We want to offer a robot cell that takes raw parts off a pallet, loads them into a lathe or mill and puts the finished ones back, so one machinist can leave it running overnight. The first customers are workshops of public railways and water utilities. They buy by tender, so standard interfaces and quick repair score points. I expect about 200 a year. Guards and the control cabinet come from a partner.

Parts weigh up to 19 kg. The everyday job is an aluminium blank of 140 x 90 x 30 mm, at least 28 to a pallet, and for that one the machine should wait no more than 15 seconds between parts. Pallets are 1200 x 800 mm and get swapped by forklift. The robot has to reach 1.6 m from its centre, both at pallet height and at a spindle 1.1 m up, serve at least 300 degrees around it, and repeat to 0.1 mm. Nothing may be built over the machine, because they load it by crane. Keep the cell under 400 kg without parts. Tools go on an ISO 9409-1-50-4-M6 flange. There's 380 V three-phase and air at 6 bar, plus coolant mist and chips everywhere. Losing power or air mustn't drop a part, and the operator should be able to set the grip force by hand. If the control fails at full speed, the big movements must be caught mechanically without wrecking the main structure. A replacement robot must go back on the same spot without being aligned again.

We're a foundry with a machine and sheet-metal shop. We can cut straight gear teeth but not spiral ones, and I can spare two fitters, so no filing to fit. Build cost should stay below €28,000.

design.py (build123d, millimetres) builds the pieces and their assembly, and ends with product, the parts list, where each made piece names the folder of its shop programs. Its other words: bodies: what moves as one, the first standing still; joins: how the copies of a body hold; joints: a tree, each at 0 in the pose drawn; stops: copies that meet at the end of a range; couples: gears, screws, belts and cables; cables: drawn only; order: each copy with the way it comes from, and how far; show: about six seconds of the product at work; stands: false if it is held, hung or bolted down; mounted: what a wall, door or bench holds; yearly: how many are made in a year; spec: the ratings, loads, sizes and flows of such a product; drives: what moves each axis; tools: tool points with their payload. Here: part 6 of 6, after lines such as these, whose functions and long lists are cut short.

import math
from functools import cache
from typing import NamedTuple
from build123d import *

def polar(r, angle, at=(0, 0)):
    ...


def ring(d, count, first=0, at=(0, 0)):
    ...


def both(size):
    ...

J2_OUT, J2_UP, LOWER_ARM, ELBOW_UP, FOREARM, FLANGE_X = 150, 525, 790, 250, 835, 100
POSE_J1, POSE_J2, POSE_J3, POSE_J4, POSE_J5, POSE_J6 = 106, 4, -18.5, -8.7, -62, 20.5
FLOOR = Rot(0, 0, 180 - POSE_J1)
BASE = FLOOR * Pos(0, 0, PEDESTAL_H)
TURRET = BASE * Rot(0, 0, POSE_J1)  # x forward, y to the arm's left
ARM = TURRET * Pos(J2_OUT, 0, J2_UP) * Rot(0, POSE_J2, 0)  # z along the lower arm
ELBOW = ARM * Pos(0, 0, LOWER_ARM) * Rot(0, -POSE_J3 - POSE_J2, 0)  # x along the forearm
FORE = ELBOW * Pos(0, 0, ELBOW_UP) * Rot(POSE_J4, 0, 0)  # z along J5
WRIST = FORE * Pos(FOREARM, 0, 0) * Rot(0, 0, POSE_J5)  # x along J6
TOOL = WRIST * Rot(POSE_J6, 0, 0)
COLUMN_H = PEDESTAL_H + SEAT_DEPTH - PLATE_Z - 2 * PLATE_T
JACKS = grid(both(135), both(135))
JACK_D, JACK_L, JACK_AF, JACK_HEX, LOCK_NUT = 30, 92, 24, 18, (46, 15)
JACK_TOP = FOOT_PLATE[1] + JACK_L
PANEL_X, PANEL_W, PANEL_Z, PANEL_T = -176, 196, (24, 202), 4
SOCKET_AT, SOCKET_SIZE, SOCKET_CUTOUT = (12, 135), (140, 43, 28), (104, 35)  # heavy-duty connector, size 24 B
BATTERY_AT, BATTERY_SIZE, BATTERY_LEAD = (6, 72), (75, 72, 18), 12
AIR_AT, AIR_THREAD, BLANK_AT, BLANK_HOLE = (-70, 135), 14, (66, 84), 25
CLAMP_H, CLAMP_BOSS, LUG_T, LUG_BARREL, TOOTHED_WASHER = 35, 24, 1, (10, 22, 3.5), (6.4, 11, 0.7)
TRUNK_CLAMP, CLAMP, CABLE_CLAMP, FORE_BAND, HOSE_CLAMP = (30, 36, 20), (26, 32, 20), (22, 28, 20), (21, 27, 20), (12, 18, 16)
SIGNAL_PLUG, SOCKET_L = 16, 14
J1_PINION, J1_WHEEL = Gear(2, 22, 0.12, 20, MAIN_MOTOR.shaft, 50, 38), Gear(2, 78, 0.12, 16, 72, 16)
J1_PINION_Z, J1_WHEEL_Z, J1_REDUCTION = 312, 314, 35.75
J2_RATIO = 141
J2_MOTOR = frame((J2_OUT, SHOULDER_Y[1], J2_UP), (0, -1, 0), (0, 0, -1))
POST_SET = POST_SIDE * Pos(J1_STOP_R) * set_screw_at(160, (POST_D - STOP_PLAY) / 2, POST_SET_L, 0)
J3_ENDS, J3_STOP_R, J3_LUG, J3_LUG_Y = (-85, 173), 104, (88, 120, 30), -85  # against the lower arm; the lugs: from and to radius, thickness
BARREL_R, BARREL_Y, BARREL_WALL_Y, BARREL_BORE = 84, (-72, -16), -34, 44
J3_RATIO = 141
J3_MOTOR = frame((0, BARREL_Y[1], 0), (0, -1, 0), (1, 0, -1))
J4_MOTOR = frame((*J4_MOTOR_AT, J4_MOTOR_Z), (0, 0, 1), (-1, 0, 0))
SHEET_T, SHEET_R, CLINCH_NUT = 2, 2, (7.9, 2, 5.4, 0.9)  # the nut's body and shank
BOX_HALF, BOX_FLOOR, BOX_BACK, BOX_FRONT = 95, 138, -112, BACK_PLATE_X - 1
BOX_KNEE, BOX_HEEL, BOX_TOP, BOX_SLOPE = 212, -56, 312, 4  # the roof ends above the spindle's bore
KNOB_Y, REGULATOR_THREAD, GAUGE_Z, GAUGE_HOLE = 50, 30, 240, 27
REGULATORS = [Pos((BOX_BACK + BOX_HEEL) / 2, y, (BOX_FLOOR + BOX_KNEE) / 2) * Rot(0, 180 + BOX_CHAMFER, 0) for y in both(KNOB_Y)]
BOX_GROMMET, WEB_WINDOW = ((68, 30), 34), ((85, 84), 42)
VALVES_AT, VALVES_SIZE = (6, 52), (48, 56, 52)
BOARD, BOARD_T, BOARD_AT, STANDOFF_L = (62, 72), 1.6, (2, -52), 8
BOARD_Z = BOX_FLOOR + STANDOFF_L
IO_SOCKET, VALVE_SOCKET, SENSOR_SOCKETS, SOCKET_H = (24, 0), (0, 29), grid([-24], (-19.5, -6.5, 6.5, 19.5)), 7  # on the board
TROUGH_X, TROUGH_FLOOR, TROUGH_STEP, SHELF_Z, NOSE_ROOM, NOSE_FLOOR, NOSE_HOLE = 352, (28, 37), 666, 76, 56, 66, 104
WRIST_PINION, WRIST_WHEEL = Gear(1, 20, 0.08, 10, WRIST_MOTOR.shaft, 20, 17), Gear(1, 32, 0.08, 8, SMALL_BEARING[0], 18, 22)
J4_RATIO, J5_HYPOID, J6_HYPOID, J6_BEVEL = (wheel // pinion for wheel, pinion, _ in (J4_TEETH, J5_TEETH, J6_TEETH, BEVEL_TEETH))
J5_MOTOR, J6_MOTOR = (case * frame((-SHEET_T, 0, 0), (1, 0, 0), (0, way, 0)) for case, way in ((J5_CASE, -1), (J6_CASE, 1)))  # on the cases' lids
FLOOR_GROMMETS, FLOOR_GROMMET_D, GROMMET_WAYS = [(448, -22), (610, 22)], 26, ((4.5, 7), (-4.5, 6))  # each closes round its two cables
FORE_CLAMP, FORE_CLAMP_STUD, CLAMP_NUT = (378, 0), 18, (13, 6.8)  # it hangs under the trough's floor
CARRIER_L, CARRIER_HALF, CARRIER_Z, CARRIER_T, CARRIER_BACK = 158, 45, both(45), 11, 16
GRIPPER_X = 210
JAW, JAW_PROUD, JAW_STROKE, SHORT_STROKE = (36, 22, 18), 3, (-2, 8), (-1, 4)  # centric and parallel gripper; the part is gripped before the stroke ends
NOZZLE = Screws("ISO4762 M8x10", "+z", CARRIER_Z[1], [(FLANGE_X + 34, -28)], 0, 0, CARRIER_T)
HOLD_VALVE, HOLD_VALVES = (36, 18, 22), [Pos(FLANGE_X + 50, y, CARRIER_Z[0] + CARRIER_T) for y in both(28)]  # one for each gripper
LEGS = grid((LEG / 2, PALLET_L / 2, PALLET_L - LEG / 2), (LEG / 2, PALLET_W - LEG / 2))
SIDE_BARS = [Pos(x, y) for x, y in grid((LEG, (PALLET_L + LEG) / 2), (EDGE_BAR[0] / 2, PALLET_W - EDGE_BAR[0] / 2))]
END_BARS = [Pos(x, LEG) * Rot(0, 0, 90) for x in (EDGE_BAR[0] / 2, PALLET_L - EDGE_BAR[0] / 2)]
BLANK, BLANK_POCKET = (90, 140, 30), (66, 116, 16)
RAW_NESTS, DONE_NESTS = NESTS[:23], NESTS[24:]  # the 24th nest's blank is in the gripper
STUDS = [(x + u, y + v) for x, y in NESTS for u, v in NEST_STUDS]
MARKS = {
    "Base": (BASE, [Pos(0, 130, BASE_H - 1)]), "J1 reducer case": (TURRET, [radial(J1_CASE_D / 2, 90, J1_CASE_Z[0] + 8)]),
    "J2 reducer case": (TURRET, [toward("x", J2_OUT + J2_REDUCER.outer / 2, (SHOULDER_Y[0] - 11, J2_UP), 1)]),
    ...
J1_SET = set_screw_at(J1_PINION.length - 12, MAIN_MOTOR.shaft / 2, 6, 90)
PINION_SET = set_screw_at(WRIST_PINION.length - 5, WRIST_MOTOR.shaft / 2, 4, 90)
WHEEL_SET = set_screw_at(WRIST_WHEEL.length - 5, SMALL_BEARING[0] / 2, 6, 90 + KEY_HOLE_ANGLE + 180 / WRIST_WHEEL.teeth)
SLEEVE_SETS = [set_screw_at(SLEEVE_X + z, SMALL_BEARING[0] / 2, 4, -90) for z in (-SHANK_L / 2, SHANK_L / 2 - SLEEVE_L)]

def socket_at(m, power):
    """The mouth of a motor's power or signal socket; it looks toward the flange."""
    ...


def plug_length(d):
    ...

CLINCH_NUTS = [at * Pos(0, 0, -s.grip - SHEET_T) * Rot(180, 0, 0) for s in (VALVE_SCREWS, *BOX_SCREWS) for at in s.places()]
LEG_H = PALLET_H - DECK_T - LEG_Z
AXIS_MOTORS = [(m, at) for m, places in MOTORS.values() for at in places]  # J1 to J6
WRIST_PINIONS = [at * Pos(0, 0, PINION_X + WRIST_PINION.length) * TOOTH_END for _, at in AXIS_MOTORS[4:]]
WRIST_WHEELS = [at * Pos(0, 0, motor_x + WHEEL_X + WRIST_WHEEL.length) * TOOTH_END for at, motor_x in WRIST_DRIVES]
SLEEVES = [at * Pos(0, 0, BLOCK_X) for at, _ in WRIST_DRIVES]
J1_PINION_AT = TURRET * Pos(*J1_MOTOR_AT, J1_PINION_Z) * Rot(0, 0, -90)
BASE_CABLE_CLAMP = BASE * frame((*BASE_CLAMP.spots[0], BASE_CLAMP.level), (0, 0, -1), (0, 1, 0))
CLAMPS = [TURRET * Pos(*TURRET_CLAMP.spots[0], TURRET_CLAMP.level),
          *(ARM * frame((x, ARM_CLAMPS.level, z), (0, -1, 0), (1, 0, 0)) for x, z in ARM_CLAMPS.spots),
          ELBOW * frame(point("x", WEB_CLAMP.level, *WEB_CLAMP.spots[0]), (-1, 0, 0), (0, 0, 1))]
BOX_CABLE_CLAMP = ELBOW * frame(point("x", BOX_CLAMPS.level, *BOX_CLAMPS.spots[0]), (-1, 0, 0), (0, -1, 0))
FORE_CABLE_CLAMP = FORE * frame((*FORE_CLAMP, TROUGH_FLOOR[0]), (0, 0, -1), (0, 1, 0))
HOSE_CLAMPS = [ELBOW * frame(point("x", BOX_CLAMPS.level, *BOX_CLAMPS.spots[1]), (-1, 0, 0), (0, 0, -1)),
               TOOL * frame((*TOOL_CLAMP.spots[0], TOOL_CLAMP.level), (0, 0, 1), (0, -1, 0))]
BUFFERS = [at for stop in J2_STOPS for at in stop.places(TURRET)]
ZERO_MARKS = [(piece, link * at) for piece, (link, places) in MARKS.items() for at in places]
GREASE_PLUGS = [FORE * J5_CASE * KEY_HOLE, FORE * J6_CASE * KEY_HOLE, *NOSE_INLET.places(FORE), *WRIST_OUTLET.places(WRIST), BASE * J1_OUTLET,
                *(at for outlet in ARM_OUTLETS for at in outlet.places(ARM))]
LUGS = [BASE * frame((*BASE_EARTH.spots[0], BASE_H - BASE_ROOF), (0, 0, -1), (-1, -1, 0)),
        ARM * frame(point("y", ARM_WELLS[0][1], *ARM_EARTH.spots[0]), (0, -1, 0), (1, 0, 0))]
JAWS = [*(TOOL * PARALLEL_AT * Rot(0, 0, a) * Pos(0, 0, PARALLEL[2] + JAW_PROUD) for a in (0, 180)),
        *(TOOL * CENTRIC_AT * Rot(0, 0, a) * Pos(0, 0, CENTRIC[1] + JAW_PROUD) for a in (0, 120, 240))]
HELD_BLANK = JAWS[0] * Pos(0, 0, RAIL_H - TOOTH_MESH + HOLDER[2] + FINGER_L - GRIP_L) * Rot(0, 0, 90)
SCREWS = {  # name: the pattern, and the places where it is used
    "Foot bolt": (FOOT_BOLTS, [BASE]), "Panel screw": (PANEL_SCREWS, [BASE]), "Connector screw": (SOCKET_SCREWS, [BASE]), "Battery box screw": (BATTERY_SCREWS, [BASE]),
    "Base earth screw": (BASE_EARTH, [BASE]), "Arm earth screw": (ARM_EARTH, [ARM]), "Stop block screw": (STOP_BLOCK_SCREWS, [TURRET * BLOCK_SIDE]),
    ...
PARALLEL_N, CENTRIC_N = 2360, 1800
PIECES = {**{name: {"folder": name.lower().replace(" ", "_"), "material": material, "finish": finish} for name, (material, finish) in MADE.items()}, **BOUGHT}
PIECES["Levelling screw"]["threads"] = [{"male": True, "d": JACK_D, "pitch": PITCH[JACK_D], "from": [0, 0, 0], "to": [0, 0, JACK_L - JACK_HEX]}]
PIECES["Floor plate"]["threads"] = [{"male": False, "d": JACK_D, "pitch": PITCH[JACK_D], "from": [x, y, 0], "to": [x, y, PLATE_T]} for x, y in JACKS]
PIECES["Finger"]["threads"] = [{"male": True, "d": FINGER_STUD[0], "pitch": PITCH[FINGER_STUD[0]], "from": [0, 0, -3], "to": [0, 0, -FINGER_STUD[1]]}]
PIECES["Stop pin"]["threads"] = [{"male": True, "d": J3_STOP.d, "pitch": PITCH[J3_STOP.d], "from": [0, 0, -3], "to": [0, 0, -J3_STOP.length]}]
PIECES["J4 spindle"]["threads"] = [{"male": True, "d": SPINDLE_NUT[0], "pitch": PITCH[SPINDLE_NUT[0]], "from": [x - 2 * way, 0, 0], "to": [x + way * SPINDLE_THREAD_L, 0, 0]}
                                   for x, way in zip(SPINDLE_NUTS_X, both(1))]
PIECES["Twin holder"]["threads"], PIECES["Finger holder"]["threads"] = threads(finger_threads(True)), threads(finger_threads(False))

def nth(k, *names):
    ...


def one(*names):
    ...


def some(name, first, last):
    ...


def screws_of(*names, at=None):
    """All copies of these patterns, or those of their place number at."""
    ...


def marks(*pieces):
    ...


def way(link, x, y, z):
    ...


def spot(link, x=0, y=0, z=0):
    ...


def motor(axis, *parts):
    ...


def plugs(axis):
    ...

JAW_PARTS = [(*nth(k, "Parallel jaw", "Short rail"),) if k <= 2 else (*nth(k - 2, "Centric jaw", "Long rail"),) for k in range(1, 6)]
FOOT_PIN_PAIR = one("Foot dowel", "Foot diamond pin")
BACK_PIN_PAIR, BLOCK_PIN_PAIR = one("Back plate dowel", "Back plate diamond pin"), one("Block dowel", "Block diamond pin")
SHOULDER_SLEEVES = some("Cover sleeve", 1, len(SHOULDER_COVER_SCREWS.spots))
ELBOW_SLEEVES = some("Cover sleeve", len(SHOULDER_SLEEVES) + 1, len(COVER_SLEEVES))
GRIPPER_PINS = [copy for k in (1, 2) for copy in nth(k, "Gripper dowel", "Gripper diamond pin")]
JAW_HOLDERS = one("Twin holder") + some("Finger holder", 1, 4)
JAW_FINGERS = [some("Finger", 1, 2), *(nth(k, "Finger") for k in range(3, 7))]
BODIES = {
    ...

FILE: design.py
    **{f"jaw {k + 1}": [*JAW_PARTS[k], JAW_HOLDERS[k], *JAW_FINGERS[k], *some("Centring sleeve", 2 * k + 1, 2 * k + 2), *nth(k + 1, "Holder washer"),
                        *screws_of("Rail screw", "Holder screw", at=k + 1)] for k in range(5)},
}


def hinge(name, on, moves, link, axis, ends=None, pose=0):
    return {"name": name, "type": "hinge", "on": on, "moves": moves, "at": link.position, "axis": way(link, *axis),
            **({"range": [end - pose for end in ends]} if ends else {})}


def spinner(name, on, link):
    return hinge(name, on, name, link, (0, 0, 1))


# In this cell the controller also keeps the gripper off the forearm and the arm off the pallet, and the jaws end on the workpiece
JOINTS = [
    hinge("J1", "ground", "turret", TURRET, (0, 0, 1), both(170), POSE_J1), hinge("J2", "turret", "lower arm", ARM, (0, 1, 0), (-100, 160), POSE_J2),
    hinge("J3", "lower arm", "elbow", ELBOW, (0, -1, 0), J3_ENDS, POSE_J3 + POSE_J2), hinge("J4", "elbow", "forearm", FORE, (1, 0, 0), both(200), POSE_J4 - 90),
    hinge("J5", "forearm", "wrist", WRIST, (0, 0, 1), both(180), POSE_J5), hinge("J6", "wrist", "tool", TOOL, (1, 0, 0), both(450), POSE_J6),
    spinner("J1 input", "turret", TURRET), spinner("J1 rotor", "turret", J1_PINION_AT), spinner("J2 rotor", "turret", TURRET * J2_MOTOR),
    spinner("J3 rotor", "elbow", ELBOW * J3_MOTOR),
    spinner("J4 rotor", "elbow", ELBOW * J4_MOTOR), spinner("J5 shaft", "forearm", SLEEVES[0]), spinner("J5 rotor", "forearm", FORE * J5_MOTOR),
    spinner("bevel shaft", "wrist", WRIST), spinner("J6 shaft", "forearm", SLEEVES[1]), spinner("J6 rotor", "forearm", FORE * J6_MOTOR),
    *({"name": f"jaw {k}", "type": "slide", "on": "tool", "moves": f"jaw {k}", "at": at.position, "axis": way(at, 1, 0, 0),
       "range": SHORT_STROKE if k <= 2 else JAW_STROKE} for k, at in enumerate(JAWS, 1)),
]
STOPS = [{"joint": joint["name"], "at": end + way, "between": between}
         for joint, pairs in zip(JOINTS, ([one("Stop block", "Stop post")] * 2, [[f"Stop buffer-{k}", "Lower arm-1"] for k in (1, 2)], [one("Stop pin", "Elbow housing")] * 2))
         for end, way, between in zip(joint["range"], both(1), pairs)]


def couple(follows, drive, ratio, between, unit=False):
    return {"follows": follows, "drive": drive, "ratio": ratio, "between": between, **({"unit": True} if unit else {})}


WRIST_SPUR = WRIST_WHEEL.teeth / WRIST_PINION.teeth

# The hypoid and bevel units are bought as lapped pairs, and their teeth aren't drawn; a shim under each pinion sets the contact, one under each ring the backlash.
# J5 also turns the J6 train, which the controller makes up for
COUPLES = [
    couple("J1 input", "J1", -J1_REDUCTION, one("J1 reducer input", "J1 reducer carrier"), True),
    couple("J1 rotor", "J1 input", -J1_WHEEL.teeth / J1_PINION.teeth, one("J1 pinion", "J1 centre gear")),
    couple("J2 rotor", "J2", -J2_RATIO, one("J2 reducer input", "J2 reducer carrier"), True),
    couple("J3 rotor", "J3", -J3_RATIO, one("J3 reducer input", "J3 reducer carrier"), True),
    couple("J4 rotor", "J4", J4_RATIO, one("J4 hypoid pinion", "J4 hypoid ring gear"), True),
    couple("J5 shaft", "J5", J5_HYPOID, one("J5 hypoid pinion", "J5 hypoid ring gear"), True),
    couple("J5 rotor", "J5 shaft", -WRIST_SPUR, nth(1, "Wrist pinion", "Wrist wheel")),
    couple("bevel shaft", "J6", -J6_BEVEL, one("Bevel pinion", "Bevel ring gear"), True),
    couple("J6 shaft", "bevel shaft", J6_HYPOID, one("J6 hypoid pinion", "J6 hypoid ring gear"), True),
    couple("J6 rotor", "J6 shaft", -WRIST_SPUR, nth(2, "Wrist pinion", "Wrist wheel")),
]
# The one-tooth hypoids slide like worms: at a friction of 0.05, J4's passes 58% and J5's 54%; J6's train passes 82%. Less the drag of seals and preloaded bearings,
# the motors' continuous torque gives J4 2.4 x 70 x 0.58 - 12 = 85 N m, J5 1.9 x 80 x 0.54 - 8 = 74 and J6 1.3 x 48 x 0.82 - 5 = 46; the amplifier limits the peaks.
RATINGS = {1: (960, 2400, 195), 2: (1225, 3060, 175), 3: (570, 1425, 180), 4: (75, 190, 360), 5: (73, 185, 360),
           6: (45, 110, 550)}  # N m rated and peak, degrees a second
DRIVES = [
    *({"joint": f"J{axis}", "by": motor(axis, "stator", "rotor"), "rated": rated, "peak": peak, "speed": speed, "brake": True, **({"with": "J5"} if axis == 6 else {})}
      for axis, (rated, peak, speed) in RATINGS.items()),
    # One piston moves all the jaws of a gripper together; each stands here with its share of the force
    *({"joint": f"jaw {k + 1}", "by": [f"{'Parallel' if k < 2 else 'Centric'} gripper-1", JAW_PARTS[k][0]], "rated": force, "peak": force, "speed": 100}
      for k, force in enumerate([PARALLEL_N / 2] * 2 + [CENTRIC_N / 3] * 3)),
]


def joined(how, others, base):
    return [[copy, f"{base}-1", how] for copy in others]


EDGE_BARS = some("Side bar", 1, len(SIDE_BARS)) + some("End bar", 1, len(END_BARS))
JOINS = [
    *joined("weld", some("Column half", 1, 2), "Floor plate"), *joined("weld", some("Column half", 1, 2), "Top plate"), [*some("Column half", 1, 2), "weld"],
    *joined("weld", some("Pallet leg", 1, len(LEGS)), "Runner frame"), *joined("weld", some("Pallet leg", 1, len(LEGS)) + EDGE_BARS, "Pallet deck"),
    *joined("weld", one("Corner locator"), "Floor frame"),
    *joined("rests", one("Runner frame"), "Floor frame"),
    *joined("rests", some("Stud", 1, len(STUDS)) + one("Nest plate") + some("Blank", 2, len(RAW_NESTS) + 1) + some("Finished part", 1, len(DONE_NESTS)), "Pallet deck"),
    # Bearing rings that aren't listed are push fits, clamped on both faces or held against their shoulders by the pair's preload.
    *joined("press", one("J1 lip seal"), "Turret"), *joined("press", one("J6 lip seal"), "J6 cap"), *joined("press", one("Wrist liner"), "Wrist housing"),
    *joined("press", nth(2, "J4 bearing outer", "J4 lip seal"), "Elbow housing"), *joined("press", one("J4 bearing outer", "J4 lip seal"), "Back plate"),
    *joined("press", some("J4 bearing inner", 1, 2), "J4 spindle"),
    *joined("press", some("Standoff", 1, 4) + some("Clinch nut", 1, len(CLINCH_NUTS)), "Box tray"),
    *joined("press", one("Liner seal") + some("Bevel dowel", 1, 3), "Tool flange"),
    *joined("press", one("J4 pinion seal"), "Bearing spacer"), *joined("press", some("Hypoid seal", 1, 2), "Pinion block"),
    *joined("press", BLOCK_PIN_PAIR, "Forearm"),  # m6 pins, drawn at their nominal size
    *joined("press", FOOT_PIN_PAIR, "Top plate"), *joined("press", one("J3 dowel") + BACK_PIN_PAIR, "Elbow housing"),
    *joined("press", one("Flange dowel") + GRIPPER_PINS, "Gripper carrier"), *(join for piece in MARKS for join in joined("press", marks(piece), piece)),
    *(join for k in (1, 2) for join in ([*nth(k, "Shaft bearing outer", "Gear case"), "press"],
                                        *joined("press", nth(k, "Shaft bearing inner"), f"J{k + 4} drive shaft"))),
    *joined("snap", one("Blanking plug"), "Connector panel"), *joined("snap", one("Hub grommet"), "Hub lid"), *joined("snap", one("J4 grommet", "Tie mount"), "J4 motor cover"),
    *joined("snap", one("Box seal"), "Box hood"),
    *joined("snap", one("Box grommet") + some("Pressure switch", 1, 2), "Box tray"), *joined("snap", some("Forearm grommet", 1, 2), "Forearm"),
]

# ---------------------------------------------------------------- order of assembly
UP, DOWN, AHEAD, BEHIND, LEFT, RIGHT = (0, 0, 1), (0, 0, -1), (1, 0, 0), (-1, 0, 0), (0, 1, 0), (0, -1, 0)


def put(copies, link=None, side=UP, travel=0):
    return {"put": copies, **({"from": way(link, *side), "travel": travel} if travel else {})}


def group(name, steps, link, side, travel):
    """Built aside, then put in."""
    return [{"group": name, "steps": steps}, put([f"@{name}"], link, side, travel)]


def screw_in(*names, at=None):
    steps = []
    for name in names:
        screws, links = SCREWS[name]
        steps += [put(screws_of(name, at=k), link, screws.out, screws.length + screws.sunk + 10) for k, link in enumerate(links, 1) if at in (None, k)]
    return steps


def set_screw(copy, at):
    return put([copy], at, UP, 25)


def fit_marks(*pieces):
    return [put([f"Zero mark-{k}"], at, UP, 10) for k, (piece, at) in enumerate(ZERO_MARKS, 1) if piece in pieces]


def fit_motor(axis, gear=()):
    m, at = AXIS_MOTORS[axis - 1]
    seal = [put(motor(axis, "O-ring"), at, UP, m.shaft_l + 5)] if axis <= 4 else []
    steps = [put(motor(axis, "stator", "rotor", "brake", "encoder")), *seal, *gear, put(plugs(axis), at, UP, 10)]
    return group(f"J{axis} motor", steps, at, DOWN, m.shaft_l + 40) + (screw_in(f"J{axis} motor screw") if axis <= 4 else screw_in("Wrist motor screw", at=axis - 4))


def reducer_unit(axis):
    return put(one(f"J{axis} reducer case", f"J{axis} reducer carrier", f"J{axis} reducer input") + some(f"J{axis} main bearing", 1, 2))


def fit_reducer(axis, link):
    return group(f"J{axis} reducer", [reducer_unit(axis), put(one(f"J{axis} O-ring"), link, LEFT, 110)], link, RIGHT, 120) + screw_in(f"J{axis} case screw")


def bearing(name, k, link, side, travel):
    return put(nth(k, f"{name} inner", f"{name} outer"), link, side, travel)


def hypoid_pinion(k):
    """A pinion in its block, with the coupling sleeve on its shank."""
    return [bearing("Thrust bearing", 2 * k, FORE, AHEAD, 30), put(nth(k, "Hypoid shim"), FORE, AHEAD, 15), put(one(f"J{k + 4} hypoid pinion"), FORE, AHEAD, 85),
            put(nth(k, "Preload shim"), FORE, BEHIND, 60), bearing("Thrust bearing", 2 * k - 1, FORE, BEHIND, 50), put(nth(k, "Hypoid nut"), FORE, BEHIND, 35),
            put(nth(k, "Hypoid seal"), FORE, BEHIND, 30),
            put(nth(3 * k, "Shaft key"), SLEEVES[k - 1], AHEAD, 6), put(nth(k, "Coupling sleeve"), FORE, BEHIND, 30)]


def wrist_drive(k):
    axis, pinion = k + 4, WRIST_PINIONS[k - 1]
    shaft = [put(one(f"J{axis} drive shaft")), bearing("Shaft bearing", k, FORE, BEHIND, 45), put(some("Shaft key", 3 * k - 2, 3 * k - 1), SLEEVES[k - 1], AHEAD, 6)]
    steps = [put(nth(k, "Gear case")), *group(f"J{axis} shaft", shaft, FORE, AHEAD, 50), put(nth(k, "Wrist wheel"), FORE, BEHIND, 35),
             set_screw(f"Wheel set screw-{k}", WRIST_WHEELS[k - 1] * WHEEL_SET), put(nth(k, "Grease plug"), GREASE_PLUGS[k - 1], UP, 15),
             put(nth(k, "Gear case lid"), FORE, BEHIND, 10),
             *fit_motor(axis, [put(nth(k, "Wrist pinion"), FORE, AHEAD, 30), set_screw(f"Pinion set screw-{k}", pinion * PINION_SET)])]
    return [*group(f"J{axis} drive", steps, FORE, BEHIND, 25), put(some("Sleeve set screw", 2 * k - 1, 2 * k), SLEEVES[k - 1] * SLEEVE_SETS[0], UP, 25)]


def jaw_steps(k):
    at = JAWS[k - 1]
    return [put(some("Centring sleeve", 2 * k - 1, 2 * k), at, UP, 10), put([JAW_PARTS[k - 1][1]], at, UP, 20), *screw_in("Rail screw", at=k),
            put([JAW_HOLDERS[k - 1]], at, UP, 20), put(nth(k, "Holder washer"), at, UP, 20), *screw_in("Holder screw", at=k), put(JAW_FINGERS[k - 1], at, UP, 30)]


def over_jacks(name, lift):
    """In from the side, under the top plate, and down."""
    return [{"put": nth(k, name), "path": [way(FLOOR, 0, 0, lift), way(FLOOR, x / 2, y / 2, 0)]} for k, (x, y) in enumerate(JACKS, 1)]


PEDESTAL_STEPS = [
    put(one("Floor plate")), put(nth(1, "Column half"), FLOOR, UP, 20), put(nth(2, "Column half"), FLOOR, UP, COLUMN_H + 10), put(one("Top plate"), FLOOR, UP, 20),
    put(some("Levelling screw", 1, 4), FLOOR, DOWN, JACK_L), *over_jacks("Lock nut", 75), put(some("Foot pad", 1, 4), FLOOR, DOWN, 10),
    *over_jacks("Pedestal anchor", JACK_TOP + 5), *over_jacks("Anchor washer", 30), *over_jacks("Anchor nut", 30), put(FOOT_PIN_PAIR, FLOOR, UP, 20)]
J1_STEPS = [
    put(one("Turret")), put(one("J1 lip seal"), TURRET, DOWN, 70),
    *group("J1 reducer", [reducer_unit(1), put(one("J1 O-ring"), TURRET, UP, 30), put(one("J1 centre gear"), TURRET, UP, 20), *screw_in("J1 wheel screw"),
                          *group("guide tube", [put(one("Guide tube")), put(one("Guide tube O-ring"), TURRET, UP, 130)], TURRET, DOWN, 150),
                          *screw_in("Guide tube screw")], TURRET, DOWN, 80),
    *screw_in("J1 case screw"), put(one("Stop block"), TURRET, DOWN, 15), *screw_in("Stop block screw"),
    *(put(nth(k, "Stop buffer"), at, UP, 20) for k, at in enumerate(BUFFERS, 1)),
    *group("base", [put(one("Base")), put(one("Stop post"), BASE, UP, 70), set_screw("Post set screw-1", BASE * POST_SET), put(one("J1 way O-ring"), BASE, UP, 10),
                    put(nth(5, "Grease plug"), GREASE_PLUGS[4], UP, 15), *fit_marks("Base")], BASE, DOWN, 60),
    *screw_in("J1 carrier screw"), *fit_marks("J1 reducer case"),
    put(one("Base clamp", "Earth lug"), BASE, DOWN, 20), put(one("Toothed washer"), BASE, DOWN, 20), *screw_in("Base earth screw"),
    put(one("Harness clamp"), TURRET, UP, 20)]
PANEL_STEPS = [
    put(one("Connector panel")), put(one("Base connector"), BASE, BEHIND, 30), put(one("Battery box", "Blanking plug"), BASE, BEHIND, 20),
    *screw_in("Connector screw", "Battery box screw"),
    put(one("Air inlet"), BASE, BEHIND, 25), put(one("Air inlet nut"), BASE, AHEAD, 25)]
J4_PINION_STEPS = [
    put(one("J4 hypoid pinion")), bearing("J4 pinion bearing", 1, ELBOW, UP, 100), put(one("J4 cup ring", "J4 cone ring"), ELBOW, UP, 80),
    bearing("J4 pinion bearing", 2, ELBOW, UP, 70), put(one("J4 pinion nut"), ELBOW, UP, 60),
    *group("spacer", [put(one("Bearing spacer")), put(one("J4 pinion seal", "Spacer O-ring"), ELBOW, UP, 20)], ELBOW, DOWN, 30)]
J4_SPINDLE_STEPS = [
    put(one("J4 spindle")), put(one("J4 hypoid ring gear"), FORE, AHEAD, 120), *screw_in("J4 ring gear screw"), put(nth(1, "J4 shim"), FORE, BEHIND, 35),
    *group("back plate", [put(one("Back plate")), bearing("J4 bearing", 1, ELBOW, BEHIND, 40), put(one("Back plate O-ring"), ELBOW, AHEAD, 30)], ELBOW, BEHIND, 40),
    put(nth(1, "Spindle nut"), ELBOW, BEHIND, 30), put(nth(2, "J4 shim"), FORE, AHEAD, 50)]
ELBOW_STEPS = [
    put(one("Elbow housing")), put(one("J3 dowel"), ELBOW, RIGHT, 20), *fit_reducer(3, ELBOW), *fit_motor(3), *screw_in("J3 grease bolt"),
    *fit_marks("J3 reducer case", "Elbow housing"), put(nth(4, "Harness clamp"), ELBOW, BEHIND, 12),
    put(one("J4 pinion shim"), ELBOW, DOWN, 85), *group("J4 pinion", J4_PINION_STEPS, ELBOW, DOWN, 135), *screw_in("Spacer screw"), *fit_motor(4),
    bearing("J4 bearing", 2, ELBOW, AHEAD, 45), put(BACK_PIN_PAIR, ELBOW, BEHIND, 15),
    *group("J4 spindle", J4_SPINDLE_STEPS, ELBOW, BEHIND, 160), *screw_in("Back plate screw"),
    put(nth(2, "Spindle nut"), ELBOW, AHEAD, 35), put(nth(2, "J4 lip seal"), ELBOW, AHEAD, 25), put(nth(1, "J4 lip seal"), ELBOW, BEHIND, 20),
    put(one("Sight glass", "Oil plug", "Zero mark plate"), ELBOW, LEFT, 20), *screw_in("Mark plate screw", "Vent screw")]
WRIST_STEPS = [
    put(one("Wrist housing")), put(one("Wrist liner"), WRIST, BEHIND, 130),
    *group("bevel pinion", [put(one("Bevel pinion")), put(one("Bevel shim"), WRIST, UP, 50), bearing("Bevel bearing", 1, WRIST, UP, 50),
                            put(one("Bevel cone ring"), WRIST, UP, 40), bearing("Bevel bearing", 2, WRIST, UP, 40)], WRIST, UP, 50),
    *group("J6 output", [put(one("Tool flange")), put(some("Bevel dowel", 1, 3), TOOL, BEHIND, 15),
                         bearing("J6 bearing", 1, TOOL, BEHIND, 25), put(one("Bevel ring shim"), TOOL, BEHIND, 10), put(one("Bevel ring gear"), TOOL, BEHIND, 20),
                         *screw_in("Bevel ring screw")], WRIST, AHEAD, 85),
    put(one("J6 cap O-ring"), WRIST, AHEAD, 35), *group("J6 cap", [put(one("J6 cap")), put(one("J6 lip seal"), WRIST, BEHIND, 20)], WRIST, AHEAD, 35),
    *screw_in("J6 cap screw"), put(one("Liner seal"), WRIST, AHEAD, 20), put(nth(4, "Grease plug"), WRIST, DOWN, 15), *fit_marks("Wrist housing", "J6 cap", "Tool flange")]
BOX_STEPS = [
    put(one("Box tray")), *(put(nth(k, "Clinch nut"), ELBOW * at, UP, 10) for k, at in enumerate(CLINCH_NUTS, 1)),
    put(some("Standoff", 1, 4) + one("Box grommet"), ELBOW, DOWN, 15), put(some("Pressure switch", 1, 2), ELBOW, BEHIND, 35),
    put(some("Pressure regulator", 1, 2), ELBOW * REGULATORS[0], DOWN, 60), put(some("Regulator nut", 1, 2), ELBOW * REGULATORS[0], UP, 60)]
TOOL_STEPS = [
    *group("fork", [put(one("Gripper carrier")), put(one("Flange dowel"), TOOL, BEHIND, 15)], TOOL, AHEAD, 15), *screw_in("Carrier screw"), put(one("Blow-off nozzle"), TOOL, UP, 25),
    {"put": nth(2, "Hose clamp"), "path": [way(TOOL, 0, 0, 12), way(TOOL, 130, 0, 0)]}, put(some("Holding valve", 1, 2), TOOL, AHEAD, 130), *screw_in("Holding valve screw"),
    put(GRIPPER_PINS[:2], TOOL, DOWN, 10), put(GRIPPER_PINS[2:], TOOL, UP, 10),
    put(one("Parallel gripper") + some("Parallel jaw", 1, 2), TOOL, DOWN, 20), put(one("Centric gripper") + some("Centric jaw", 1, 3), TOOL, UP, 20),
    *screw_in("Parallel gripper screw", "Centric gripper screw"), *(step for k in range(1, 6) for step in jaw_steps(k))]
PALLET_STEPS = [
    put(one("Floor frame"), FLOOR, UP, 20), put(one("Corner locator") + some("Pallet pin", 1, 2), FLOOR, UP, 20),
    *(put(some(name, 1, len(LEGS)), FLOOR, UP, 45) for name in ("Frame anchor", "Frame washer", "Frame nut")),
    *group("pallet", [put(one("Pallet deck")), put(some("Pallet leg", 1, len(LEGS)), FLOOR, DOWN, 20), put(EDGE_BARS, FLOOR, DOWN, LEG_H + 5),
                      put(one("Runner frame"), FLOOR, DOWN, 20)], FLOOR, UP, 100),
    put(some("Stud", 1, len(STUDS)), FLOOR, UP, 20), put(one("Nest plate"), FLOOR, UP, 20),
    put(some("Blank", 2, len(RAW_NESTS) + 1) + some("Finished part", 1, len(DONE_NESTS)), FLOOR, UP, 40),
    put(one("Blank"), TOOL, DOWN, 50)]
ORDER = [
    *PEDESTAL_STEPS, *group("turret", J1_STEPS, BASE, UP, 30), *screw_in("Foot bolt"), *group("panel", PANEL_STEPS, BASE, BEHIND, 40), *screw_in("Panel screw"),
    *fit_motor(1, [put(one("J1 pinion"), TURRET, DOWN, 55), set_screw("J1 set screw-1", J1_PINION_AT * J1_SET)]), *fit_reducer(2, TURRET), *fit_motor(2),
    *screw_in("J1 grease bolt", "J2 grease bolt"),
    put(one("J2 carrier O-ring"), ARM, RIGHT, 15), put(one("Lower arm"), ARM, RIGHT, 60), *screw_in("J2 carrier screw"),
    put(some("Harness clamp", 2, 3) + nth(2, "Earth lug") + some("Grease plug", 6, 7), ARM, RIGHT, 120), put(nth(2, "Toothed washer"), ARM, RIGHT, 120),
    *screw_in("Arm earth screw"), put(one("Stop pin"), ARM, LEFT, 50), put(one("J3 carrier O-ring"), ARM, LEFT, 10), *fit_marks("J2 reducer case", "Lower arm"),
    *group("elbow", ELBOW_STEPS, ELBOW, LEFT, 60), *screw_in("J3 carrier screw"),
    put(one("Forearm"), FORE, AHEAD, 20), *screw_in("Forearm screw"),
    {"put": one("Forearm clamp"), "path": [way(FORE, 0, 0, -FORE_CLAMP_STUD - 2), way(FORE, 330, 0, 0)]}, put(one("Clamp nut"), FORE, UP, 70),
    put(some("Forearm grommet", 1, 2), FORE, UP, 80),
    bearing("J5 bearing", 1, FORE, DOWN, 30), *screw_in("J5 bearing screw"), *fit_marks("Forearm", "J5 bearing outer"), *group("wrist", WRIST_STEPS, FORE, DOWN, 60),
    put(one("Bevel seat shim", "J5 shim") + nth(2, "Bevel shim"), FORE, UP, 45), put(one("J5 hypoid ring gear"), FORE, UP, 45), *screw_in("J5 ring gear screw"),
    put(one("J6 hypoid ring gear"), FORE, UP, 45), *screw_in("J6 ring gear screw"),
    put(BLOCK_PIN_PAIR, FORE, UP, 25),
    *group("wrist drives", [put(one("Pinion block")), {"put": one("Bulkhead seal"), "in_place": "opened"}, *hypoid_pinion(1), *hypoid_pinion(2), *wrist_drive(2),
                            *wrist_drive(1)], FORE, UP, 110),
    *screw_in("Pinion block screw", "Gear case screw"), put(one("Forearm cover"), FORE, UP, 35), *screw_in("Forearm cover screw", "Blanking screw"),
    put(nth(3, "Grease plug"), FORE, UP, 15),
    put(one("Cable guard"), TURRET, UP, 15), put(one("Shoulder cover"), TURRET, LEFT, 260), put(one("Arm lid", "Hub lid"), ARM, RIGHT, 15),
    put(one("Hub grommet"), ARM, RIGHT, 15), put(SHOULDER_SLEEVES, TURRET, LEFT, 10),
    *screw_in("Cable guard screw", "Shoulder cover screw", "Arm lid screw", "Hub lid screw"),
    put(one("Elbow cover"), ELBOW, LEFT, 200), put(ELBOW_SLEEVES, ELBOW, LEFT, 10), *screw_in("Elbow cover screw"),
    put(one("Elbow guard"), ELBOW, BEHIND, 30), put(one("J4 motor cover"), ELBOW, LEFT, 110),
    put(one("J4 grommet", "Tie mount"), ELBOW, LEFT, 15),
    put(one("Box bracket"), ELBOW, UP, 20), *screw_in("Elbow guard screw", "J4 cover screw", "J4 foot screw", "Bracket screw"),
    *group("red box", BOX_STEPS, ELBOW, UP, 40), *screw_in("Tray screw"), put(one("Box clamp", "Hose clamp"), ELBOW, BEHIND, 15),
    put(one("Valve block", "Valve board"), ELBOW, UP, 40), *screw_in("Valve screw", "Board screw"),    *group("hood", [put(one("Box hood")), put(one("Box seal"), ELBOW * Rot(0, BOX_SLOPE, 0), AHEAD, 12)], ELBOW, UP, 190),
    *screw_in("Left hood screw", "Right hood screw"),
    *TOOL_STEPS, *PALLET_STEPS,
]

# The controller's cabinet is left out; every rail enters at the base connector.
#   380 V three-phase from the six-axis amplifier, each motor by its power cable with its earth. At 1.25 N m/A the peaks take 19 and 22 A on J1 and J2 (25 A outputs,
#   4 x 2.5 mm2, 30 A plugs), 10 A on J3 (18 A, 4 x 1.5 mm2) and 4 A on J4; at 0.9 N m/A, up to 6 A on J5 and J6 (J4 to J6: 8 A, 4 x 0.75 mm2).
#   24 V, 4 A from the amplifier's brake output: two more cores of each power cable. The cabinet's stop circuit drops the amplifier's contactor and this output together.
#   5 V, 2 A from the amplifier's encoder inputs: one shielded cable an encoder; 6 V from the battery box joins these at the connector and keeps the turn counts.
#   24 V, 0.5 A from the I/O unit: the I/O cable to the valve board's fuse; its five outputs switch the valves' coils, its four inputs read two pressure switches and two jaw sensors.
#   Earth: 6 mm2 from the connector to the base and to the lower arm; turret, elbow and forearm are bonded through their motors. Fuses and breakers are in the cabinet.
#   Air, 6 bar: the inlet, two regulators, each with a line to its pressure switch, the valve block, and five hoses to the grippers and the nozzle.
#   The gripper valves are bistable and stay as they are without 24 V; a double check valve beside each gripper keeps its pressure if the supply or a hose fails.
# The hoses' push-in fittings and the harness's sleeve are left out
LINKS = {"ground": BASE, "turret": TURRET, "lower arm": ARM, "elbow": ELBOW, "forearm": FORE, "wrist": WRIST, "tool": TOOL}
# Each line's place in the bundle's section, packed so that every clamp closes on it: in the base, from J1 to the elbow, in the red box, and from J4 on.
POWER_LANES = {1: [(10.6, -2.9), (16.5, -5)], 2: [(-2.7, 10.6), (-4.1, 16.7)], 3: [(-4.1, 2.2), (-3.2, 1.1)], 4: [(6.6, -9.3), (8.1, -4.8)],
               5: [(4.9, 10.4), (5.1, 7.9), (4.2, 6), (3.8, 5.8)], 6: [(8.9, 4.5), (9.2, 2.2), (7.4, -0.3), (6.9, -0.5)]}
SIGNAL_LANES = {1: [(-5, -4.3), (-11.5, -11.5)], 2: [(2.1, 4.4), (7.1, 14.6)], 3: [(-5.8, -10.4), (-5.3, -8.5)], 4: [(-10.4, 4.3), (-9.3, 3.7)],
                5: [(3.6, -1.5), (3.2, -0.5), (1, -1.6), (0, -1.2)], 6: [(0.6, -6.7), (0.2, -5.8), (2.5, -7.5), (1, -7.3)]}
AIR_LANE, IO_LANE, EARTH_LANE = [(-2.4, 8.6), (-2.4, 8.6), (-3.4, 6)], [(-11.2, -2.2), (-9, -3), (-6.3, -2.9)], [(0.1, -12.3), (4.3, -9.6)]
# The seven tool lines: beside the wrist motors' cables, and where they run alone
TOOL_LANES, TOOL_PACK = [(-7.5, 3.6), (-4.7, 0.6), (-5, 6.8), (5.9, -6), (-1.2, 8.3), (-4.1, -4.6), (-7.9, -2.8)], [(0, 0), *ring(8, 6)]


def via(body, *points):
    return [(body, spot(LINKS[body], *p)) for p in points]


def bend(body, start, leaves, end, arrives, steps=4):
    """The points of an even bend that leaves its start and arrives at its end in these directions of the link, without the start."""
    leaves, arrives = (way(LINKS[body], *v).normalized() for v in (leaves, arrives))
    reach = (end - start).length / 3 / math.cos(math.radians(leaves.get_angle(arrives) / 4)) ** 2
    curve = Edge.make_bezier(start, start + leaves * reach, end - arrives * reach, end)
    return [(body, curve @ (k / steps)) for k in range(1, steps + 1)]


def lane(stations, *places):
    """One line of a bundle that follows the stations without twist; it takes its next place where the trunk's section changes."""
    points, across, line = [p for _, p in stations], way(BASE, 0, 1, 0), []
    for k, (body, p) in enumerate(stations):
        ahead = ((points[min(k + 1, len(points) - 1)] - p) / ((points[min(k + 1, len(points) - 1)] - p).length or 1) + (p - points[max(k - 1,
                0)]) / ((p - points[max(k - 1, 0)]).length or 1)).normalized()
        across = (across - ahead * across.dot(ahead)).normalized()
        u, v = places[min(sum(k >= first for first in SECTIONS), len(places) - 1)]
        line.append((body, p + across * u + ahead.cross(across) * v))
    return line


def cable(d, points, finish="black rubber"):
    return {"d": d, "finish": finish, "through": [list(p) for p in points]}


def in_clamp(at, body, way, size=CLAMP):
    return [(body, spot(at, 0, way * y, CLAMP_H)) for y in both(size[2] / 2 + 4)]


def at_lug(k, body):
    return [(body, spot(LUGS[k], LUG_BARREL[1] + x, 0, LUG_BARREL[2] + z)) for x, z in ((16, 4), (0, 0))]


PANEL_FACE = PANEL_X - PANEL_T
CONNECTOR_BACK = PANEL_FACE + 18
FROM_PANEL = via("ground", (CONNECTOR_BACK, *SOCKET_AT)) + in_clamp(BASE_CABLE_CLAMP, "ground", 1)
TO_TURRET = FROM_PANEL + via("ground", (-52, 4, 141), (-16, 0, 170), (0, 0, 215), (0, 0, 250)) + via("turret", (0, 0, 320), (0, 0, 358))
# At J3 the bundle leaves the arm on the axis and comes back past its side 135 out, midway between the two stops, where the arm never comes.
TO_WEB = (TO_TURRET + via("turret", (2, -12, 386), (12, -40, 397)) + in_clamp(CLAMPS[0], "turret", -1)
          + via("turret", (20, -128, 386), (34, -205, 372), (70, -285, 392), (118, -325, 460), (146, -300, 515))
          + via("lower arm", (0, -258, 0), (0, -224, 4), (0, -198, 40), (0, -190, 120)) + in_clamp(CLAMPS[1], "lower arm", 1) + in_clamp(CLAMPS[2], "lower arm", 1)
          + via("lower arm", (0, -180, 660), (0, -182, 706), (0, -154, 738), (0, -161, 781), (2, -203, 798))
          + via("elbow", (36, -236, 37), (78, -230, 81), (98, -186, 101), (95, -136, 98)) + in_clamp(CLAMPS[3], "elbow", 1)
          + via("elbow", (WEB_WINDOW[0][0], BARREL_Y[1] - 6, WEB_WINDOW[0][1])))
TO_BOX = TO_WEB + via("elbow", (80, 14, 94), (*BOX_GROMMET[0], 128), (*BOX_GROMMET[0], 150)) + in_clamp(BOX_CABLE_CLAMP, "elbow", 1, CABLE_CLAMP)
THROUGH_J4 = (via("elbow", (58, 16, 226), (72, 3, 246), (100, 0, ELBOW_UP), (150, 0, ELBOW_UP)) + via("forearm", (230, 0, 0), (280, 0, 0), (335, 0, -6))
              + in_clamp(FORE_CABLE_CLAMP, "forearm", 1, FORE_BAND))
TO_FOREARM = TO_BOX + THROUGH_J4
SECTIONS = (len(FROM_PANEL), len(TO_WEB), len(TO_BOX))
BRANCHES = {  # axis: the trunk, and the way on to the motor
    1: (TO_TURRET, via("turret", (0, 16, 430))),
    2: (TO_TURRET, via("turret", (28, 12, 405), (80, 14, 428), (132, 36, 442), (150, 75, 448))),
    3: (TO_WEB, via("elbow", (88, 2, 72), (93, 6, 36), (93, 6, -30), (96, -6, -66), (92, -32, -88), (66, -38, -104), (44, -10, -108), (40, 26, -62))),
    4: (TO_WEB, via("elbow", (86, 40, 82), (94, 92, 84), (112, 124, 74), (128, 122, 46), (127, 92, 38), (124, 62, 35))),
    5: (TO_FOREARM, []),
    6: (TO_FOREARM, via("forearm", (420, 20, 8), (470, 36, 14), (520, 35, 12), (560, 32, 6))),
}


def motor_cable(axis, power):
    (trunk, branch), (m, at) = BRANCHES[axis], AXIS_MOTORS[axis - 1]
    plug, length = at * socket_at(m, power), plug_length(m.plug if power else SIGNAL_PLUG)
    d, places = (8 if axis <= 2 else 7, POWER_LANES[axis]) if power else (6, SIGNAL_LANES[axis])
    line = lane(trunk, *places) + (lane(trunk[-1:] + branch, (0, 4 if power else -4))[1:] if branch else [])
    if axis <= 4:
        return cable(d, line + [(branch[-1][0], spot(plug, z=z)) for z in (length + 6, length)])
    (x, y), (aside, _) = FLOOR_GROMMETS[axis - 5], GROMMET_WAYS[not power]  # up through the trough's floor, and back to the plug
    under, over = via("forearm", *((x, y + aside, z) for z in TROUGH_FLOOR))
    return cable(d, [*line, *bend("forearm", line[-1][1], AHEAD, under[1], UP), over, *bend("forearm", over[1], UP, spot(plug, z=length), BEHIND)])


def at_board(socket):
    return via("elbow", *((BOARD_AT[0] + socket[0], BOARD_AT[1] + socket[1], BOARD_Z + BOARD_T + SOCKET_H + z) for z in (20, 0)))


def at_regulator(k, *points):
    return [("elbow", spot(ELBOW * REGULATORS[k], *p)) for p in points]


VALVE_TOP, HOSE, EARTH = BOX_FLOOR + SHEET_T + VALVES_SIZE[2], "#d4d6d8 plastic", "#6a9a2a plastic"
J2_ENTRY = [body for body, _ in TO_WEB].index("lower arm") + 2
# Between the forearm's clamp and the wrist the tool lines lie in two loose turns: 140 to spare, of which J5 takes 90 at its ends; they also take up J6's twist.
SERVICE_LOOP = [(420 + 70 * k / 8, *polar(20, -90 - 45 * k, (0, -16))) for k in range(17)]
TO_J4 = via("elbow", (28, 80, 216), (50, 84, 210)) + in_clamp(HOSE_CLAMPS[0], "elbow", 1, HOSE_CLAMP)
TO_TOOL = (via("forearm", *SERVICE_LOOP, (610, 0, -24), (690, 14, -12), (752, 62, 0)) + via("wrist", (-66, -8, 0), (-24, 0, 0), (30, 0, 0))
           + via("tool", (FLANGE_X - 10, 0, 0)) + in_clamp(HOSE_CLAMPS[1], "tool", 1, HOSE_CLAMP))


def tool_line(k, start, end, finish):
    return cable(4, start + lane(TO_J4, TOOL_PACK[k]) + lane(TO_FOREARM, TOOL_LANES[k])[len(TO_BOX):] + lane(TO_TOOL, TOOL_PACK[k]) + end, finish)


def at_holding_valve(upper, *points):
    return [("tool", spot(TOOL * HOLD_VALVES[upper], *p)) for p in points]


def at_valve(x, k):
    return via("elbow", *((VALVES_AT[0] + x, VALVES_AT[1] + 18 * k, VALVE_TOP + z) for z in (0, 18)))


def valve_feed(k):
    """From the back of a regulator, in one bow, down into its valve."""
    (start,), (_, port) = at_regulator(k, (0, 0, -52)), at_valve(-16, k - 1)[0]
    return cable(6, [start, *bend("elbow", start[1], way(REGULATORS[k], *DOWN), port, DOWN, 6)], "#2a5db0 plastic")


def at_gripper(upper, y):
    z = CARRIER_Z[upper]
    return via("tool", (186, y, 0), (GRIPPER_X - 8, y, 0.25 * z), (GRIPPER_X, y, 0.7 * z), (GRIPPER_X, y, z))


CABLES = [
    *(motor_cable(axis, power) for axis in BRANCHES for power in (True, False)),
    cable(7, lane(TO_BOX, *IO_LANE) + via("elbow", (52, 12, 212), (38, -32, 208)) + at_board(IO_SOCKET)),
    cable(8, via("ground", (PANEL_FACE + 16, *AIR_AT), (-125, AIR_AT[0] + 8, AIR_AT[1]), (-70, -34, 140)) + lane(TO_BOX, *AIR_LANE)[4:] + via("elbow", (40, 20, 214),
            (0, 0, 210)) + at_regulator(1, (0, -46, -36), (0, -20, -18)), "#2a5db0 plastic"),
    cable(6, at_regulator(1, (12, -20, -10)) + at_regulator(0, (12, 20, -10)), "#2a5db0 plastic"),
    *(valve_feed(k) for k in (0, 1)),
    cable(4, via("ground", (PANEL_FACE + 8, *BATTERY_AT), (-140, BATTERY_AT[0], 84), (-140, 50, 122), (CONNECTOR_BACK, 54, SOCKET_AT[1]))),
    cable(5, via("ground", (CONNECTOR_BACK, 42, SOCKET_AT[1] + 8), (-140, 40, 150), (-124, 34, 180)) + at_lug(0, "ground"), EARTH),
    cable(5, lane(TO_WEB[:J2_ENTRY], *EARTH_LANE) + via("lower arm", (14, -203, -8), (28, -184, -25)) + at_lug(1, "lower arm"), EARTH),
    *(cable(4, at_regulator(k, (20, 0, -42), (28, 0, -42)) + via("elbow", (BOX_BACK + 32, y, GAUGE_Z - 9), (BOX_BACK + 24, y, GAUGE_Z - 8)), "#2a5db0 plastic")
      for k, y in enumerate(both(KNOB_Y))),
    cable(5, at_board(VALVE_SOCKET)[::-1] + via("elbow", (2, 2, 184), (VALVES_AT[0], VALVES_AT[1] - 25, 180))),
    *(cable(4, at_board(SENSOR_SOCKETS[k])[::-1] + via("elbow", (-28, y - 12, 222), (-60, y, GAUGE_Z), (BOX_BACK + 24, y, GAUGE_Z)))
      for k, y in zip((0, 3), both(KNOB_Y))),
    *(tool_line(2 * upper + side, at_valve(14 * side, upper - 1), via("tool", (166, 16 * upper - 8, 6))
                + at_holding_valve(upper, (14, 9 * side - 4.5, 44), (6, 9 * side - 4.5, 34), (6, 9 * side - 4.5, HOLD_VALVE[2])), HOSE) for upper in (0, 1) for side in (0, 1)),
    *(cable(4, at_holding_valve(upper, *((HOLD_VALVE[0] / 2 + x, 9 * side - 4.5, 14) for x in (0, 8))) + at_gripper(upper, 9 * side - 4.5), HOSE)
      for upper in (0, 1) for side in (0, 1)),
    tool_line(4, at_valve(0, 1), via("tool", (162, -10, 8), (152, -26, 10), (*NOZZLE.spots[0], 14), (*NOZZLE.spots[0], CARRIER_Z[1] - CARRIER_T - 6)), HOSE),
    *(tool_line(5 + upper, at_board(SENSOR_SOCKETS[1 + upper])[::-1] + via("elbow", (-10, -30, 226), (4, 44, 236)), at_gripper(upper, 0), "grey rubber") for upper in (0, 1)),
]

AXES = [f"J{axis}" for axis in RATINGS]
OVER_NEST, NEAR_NEST, IN_NEST, AT_MACHINE = (dict(zip(AXES, angles)) for angles in (
    (3, 50, -16, 2.7, -27.4, 64), (3, 58.7, -11.7, 2.7, -27.9, 68.4), (3, 61.2, -10.25, 2.7, -28, 69.5), (-150, 25, -5, -81, 30, -20)))
SHOW = [
    {"move": OVER_NEST, "seconds": 1.2}, {"move": NEAR_NEST, "seconds": 0.3}, {"move": IN_NEST, "seconds": 0.3}, {"move": {"jaw 1": 2, "jaw 2": 2}, "seconds": 0.2},
    {"move": {"jaw 1": 0, "jaw 2": 0}, "seconds": 0.2},
    {"move": NEAR_NEST, "seconds": 0.2}, {"move": {**OVER_NEST, "J2": 20}, "seconds": 0.5}, {"move": AT_MACHINE, "seconds": 1.2},
    {"move": {"J6": 160, **{f"jaw {k}": JAW_STROKE[1] for k in (3, 4, 5)}}, "seconds": 0.7},
    {"move": {**dict.fromkeys(AXES, 0), **{f"jaw {k}": 0 for k in (3, 4, 5)}}, "seconds": 1.5},
]
ARM_KG, CELL_KG = 250, 110

product = {
    "name": "Pallet machine-tending robot cell", "yearly": 200, "pieces": PIECES, "bodies": BODIES, "joins": JOINS, "joints": JOINTS, "stops": STOPS,
    "couples": COUPLES, "drives": DRIVES,
    # Twice the payload's weight is 373 N. The toothed fingers (friction 0.3 at least) hold 708 N in the parallel gripper and 540 N in the centric one.
    "tools": [{"on": "Gripper carrier-1", "at": spot(HELD_BLANK, z=BLANK[2] / 2), "payload_kg": 19}],
    "cables": CABLES, "order": ORDER, "show": SHOW, "spec": {"grams": 1000 * (ARM_KG + CELL_KG), "volts": 380, "mates": [["Tool flange-1", "PCD 50"]]},
    "stands": False, "mounted": one("Floor frame") + some("Foot pad", 1, 4) + some("Pedestal anchor", 1, 4) + some("Frame anchor", 1, len(LEGS)),
}
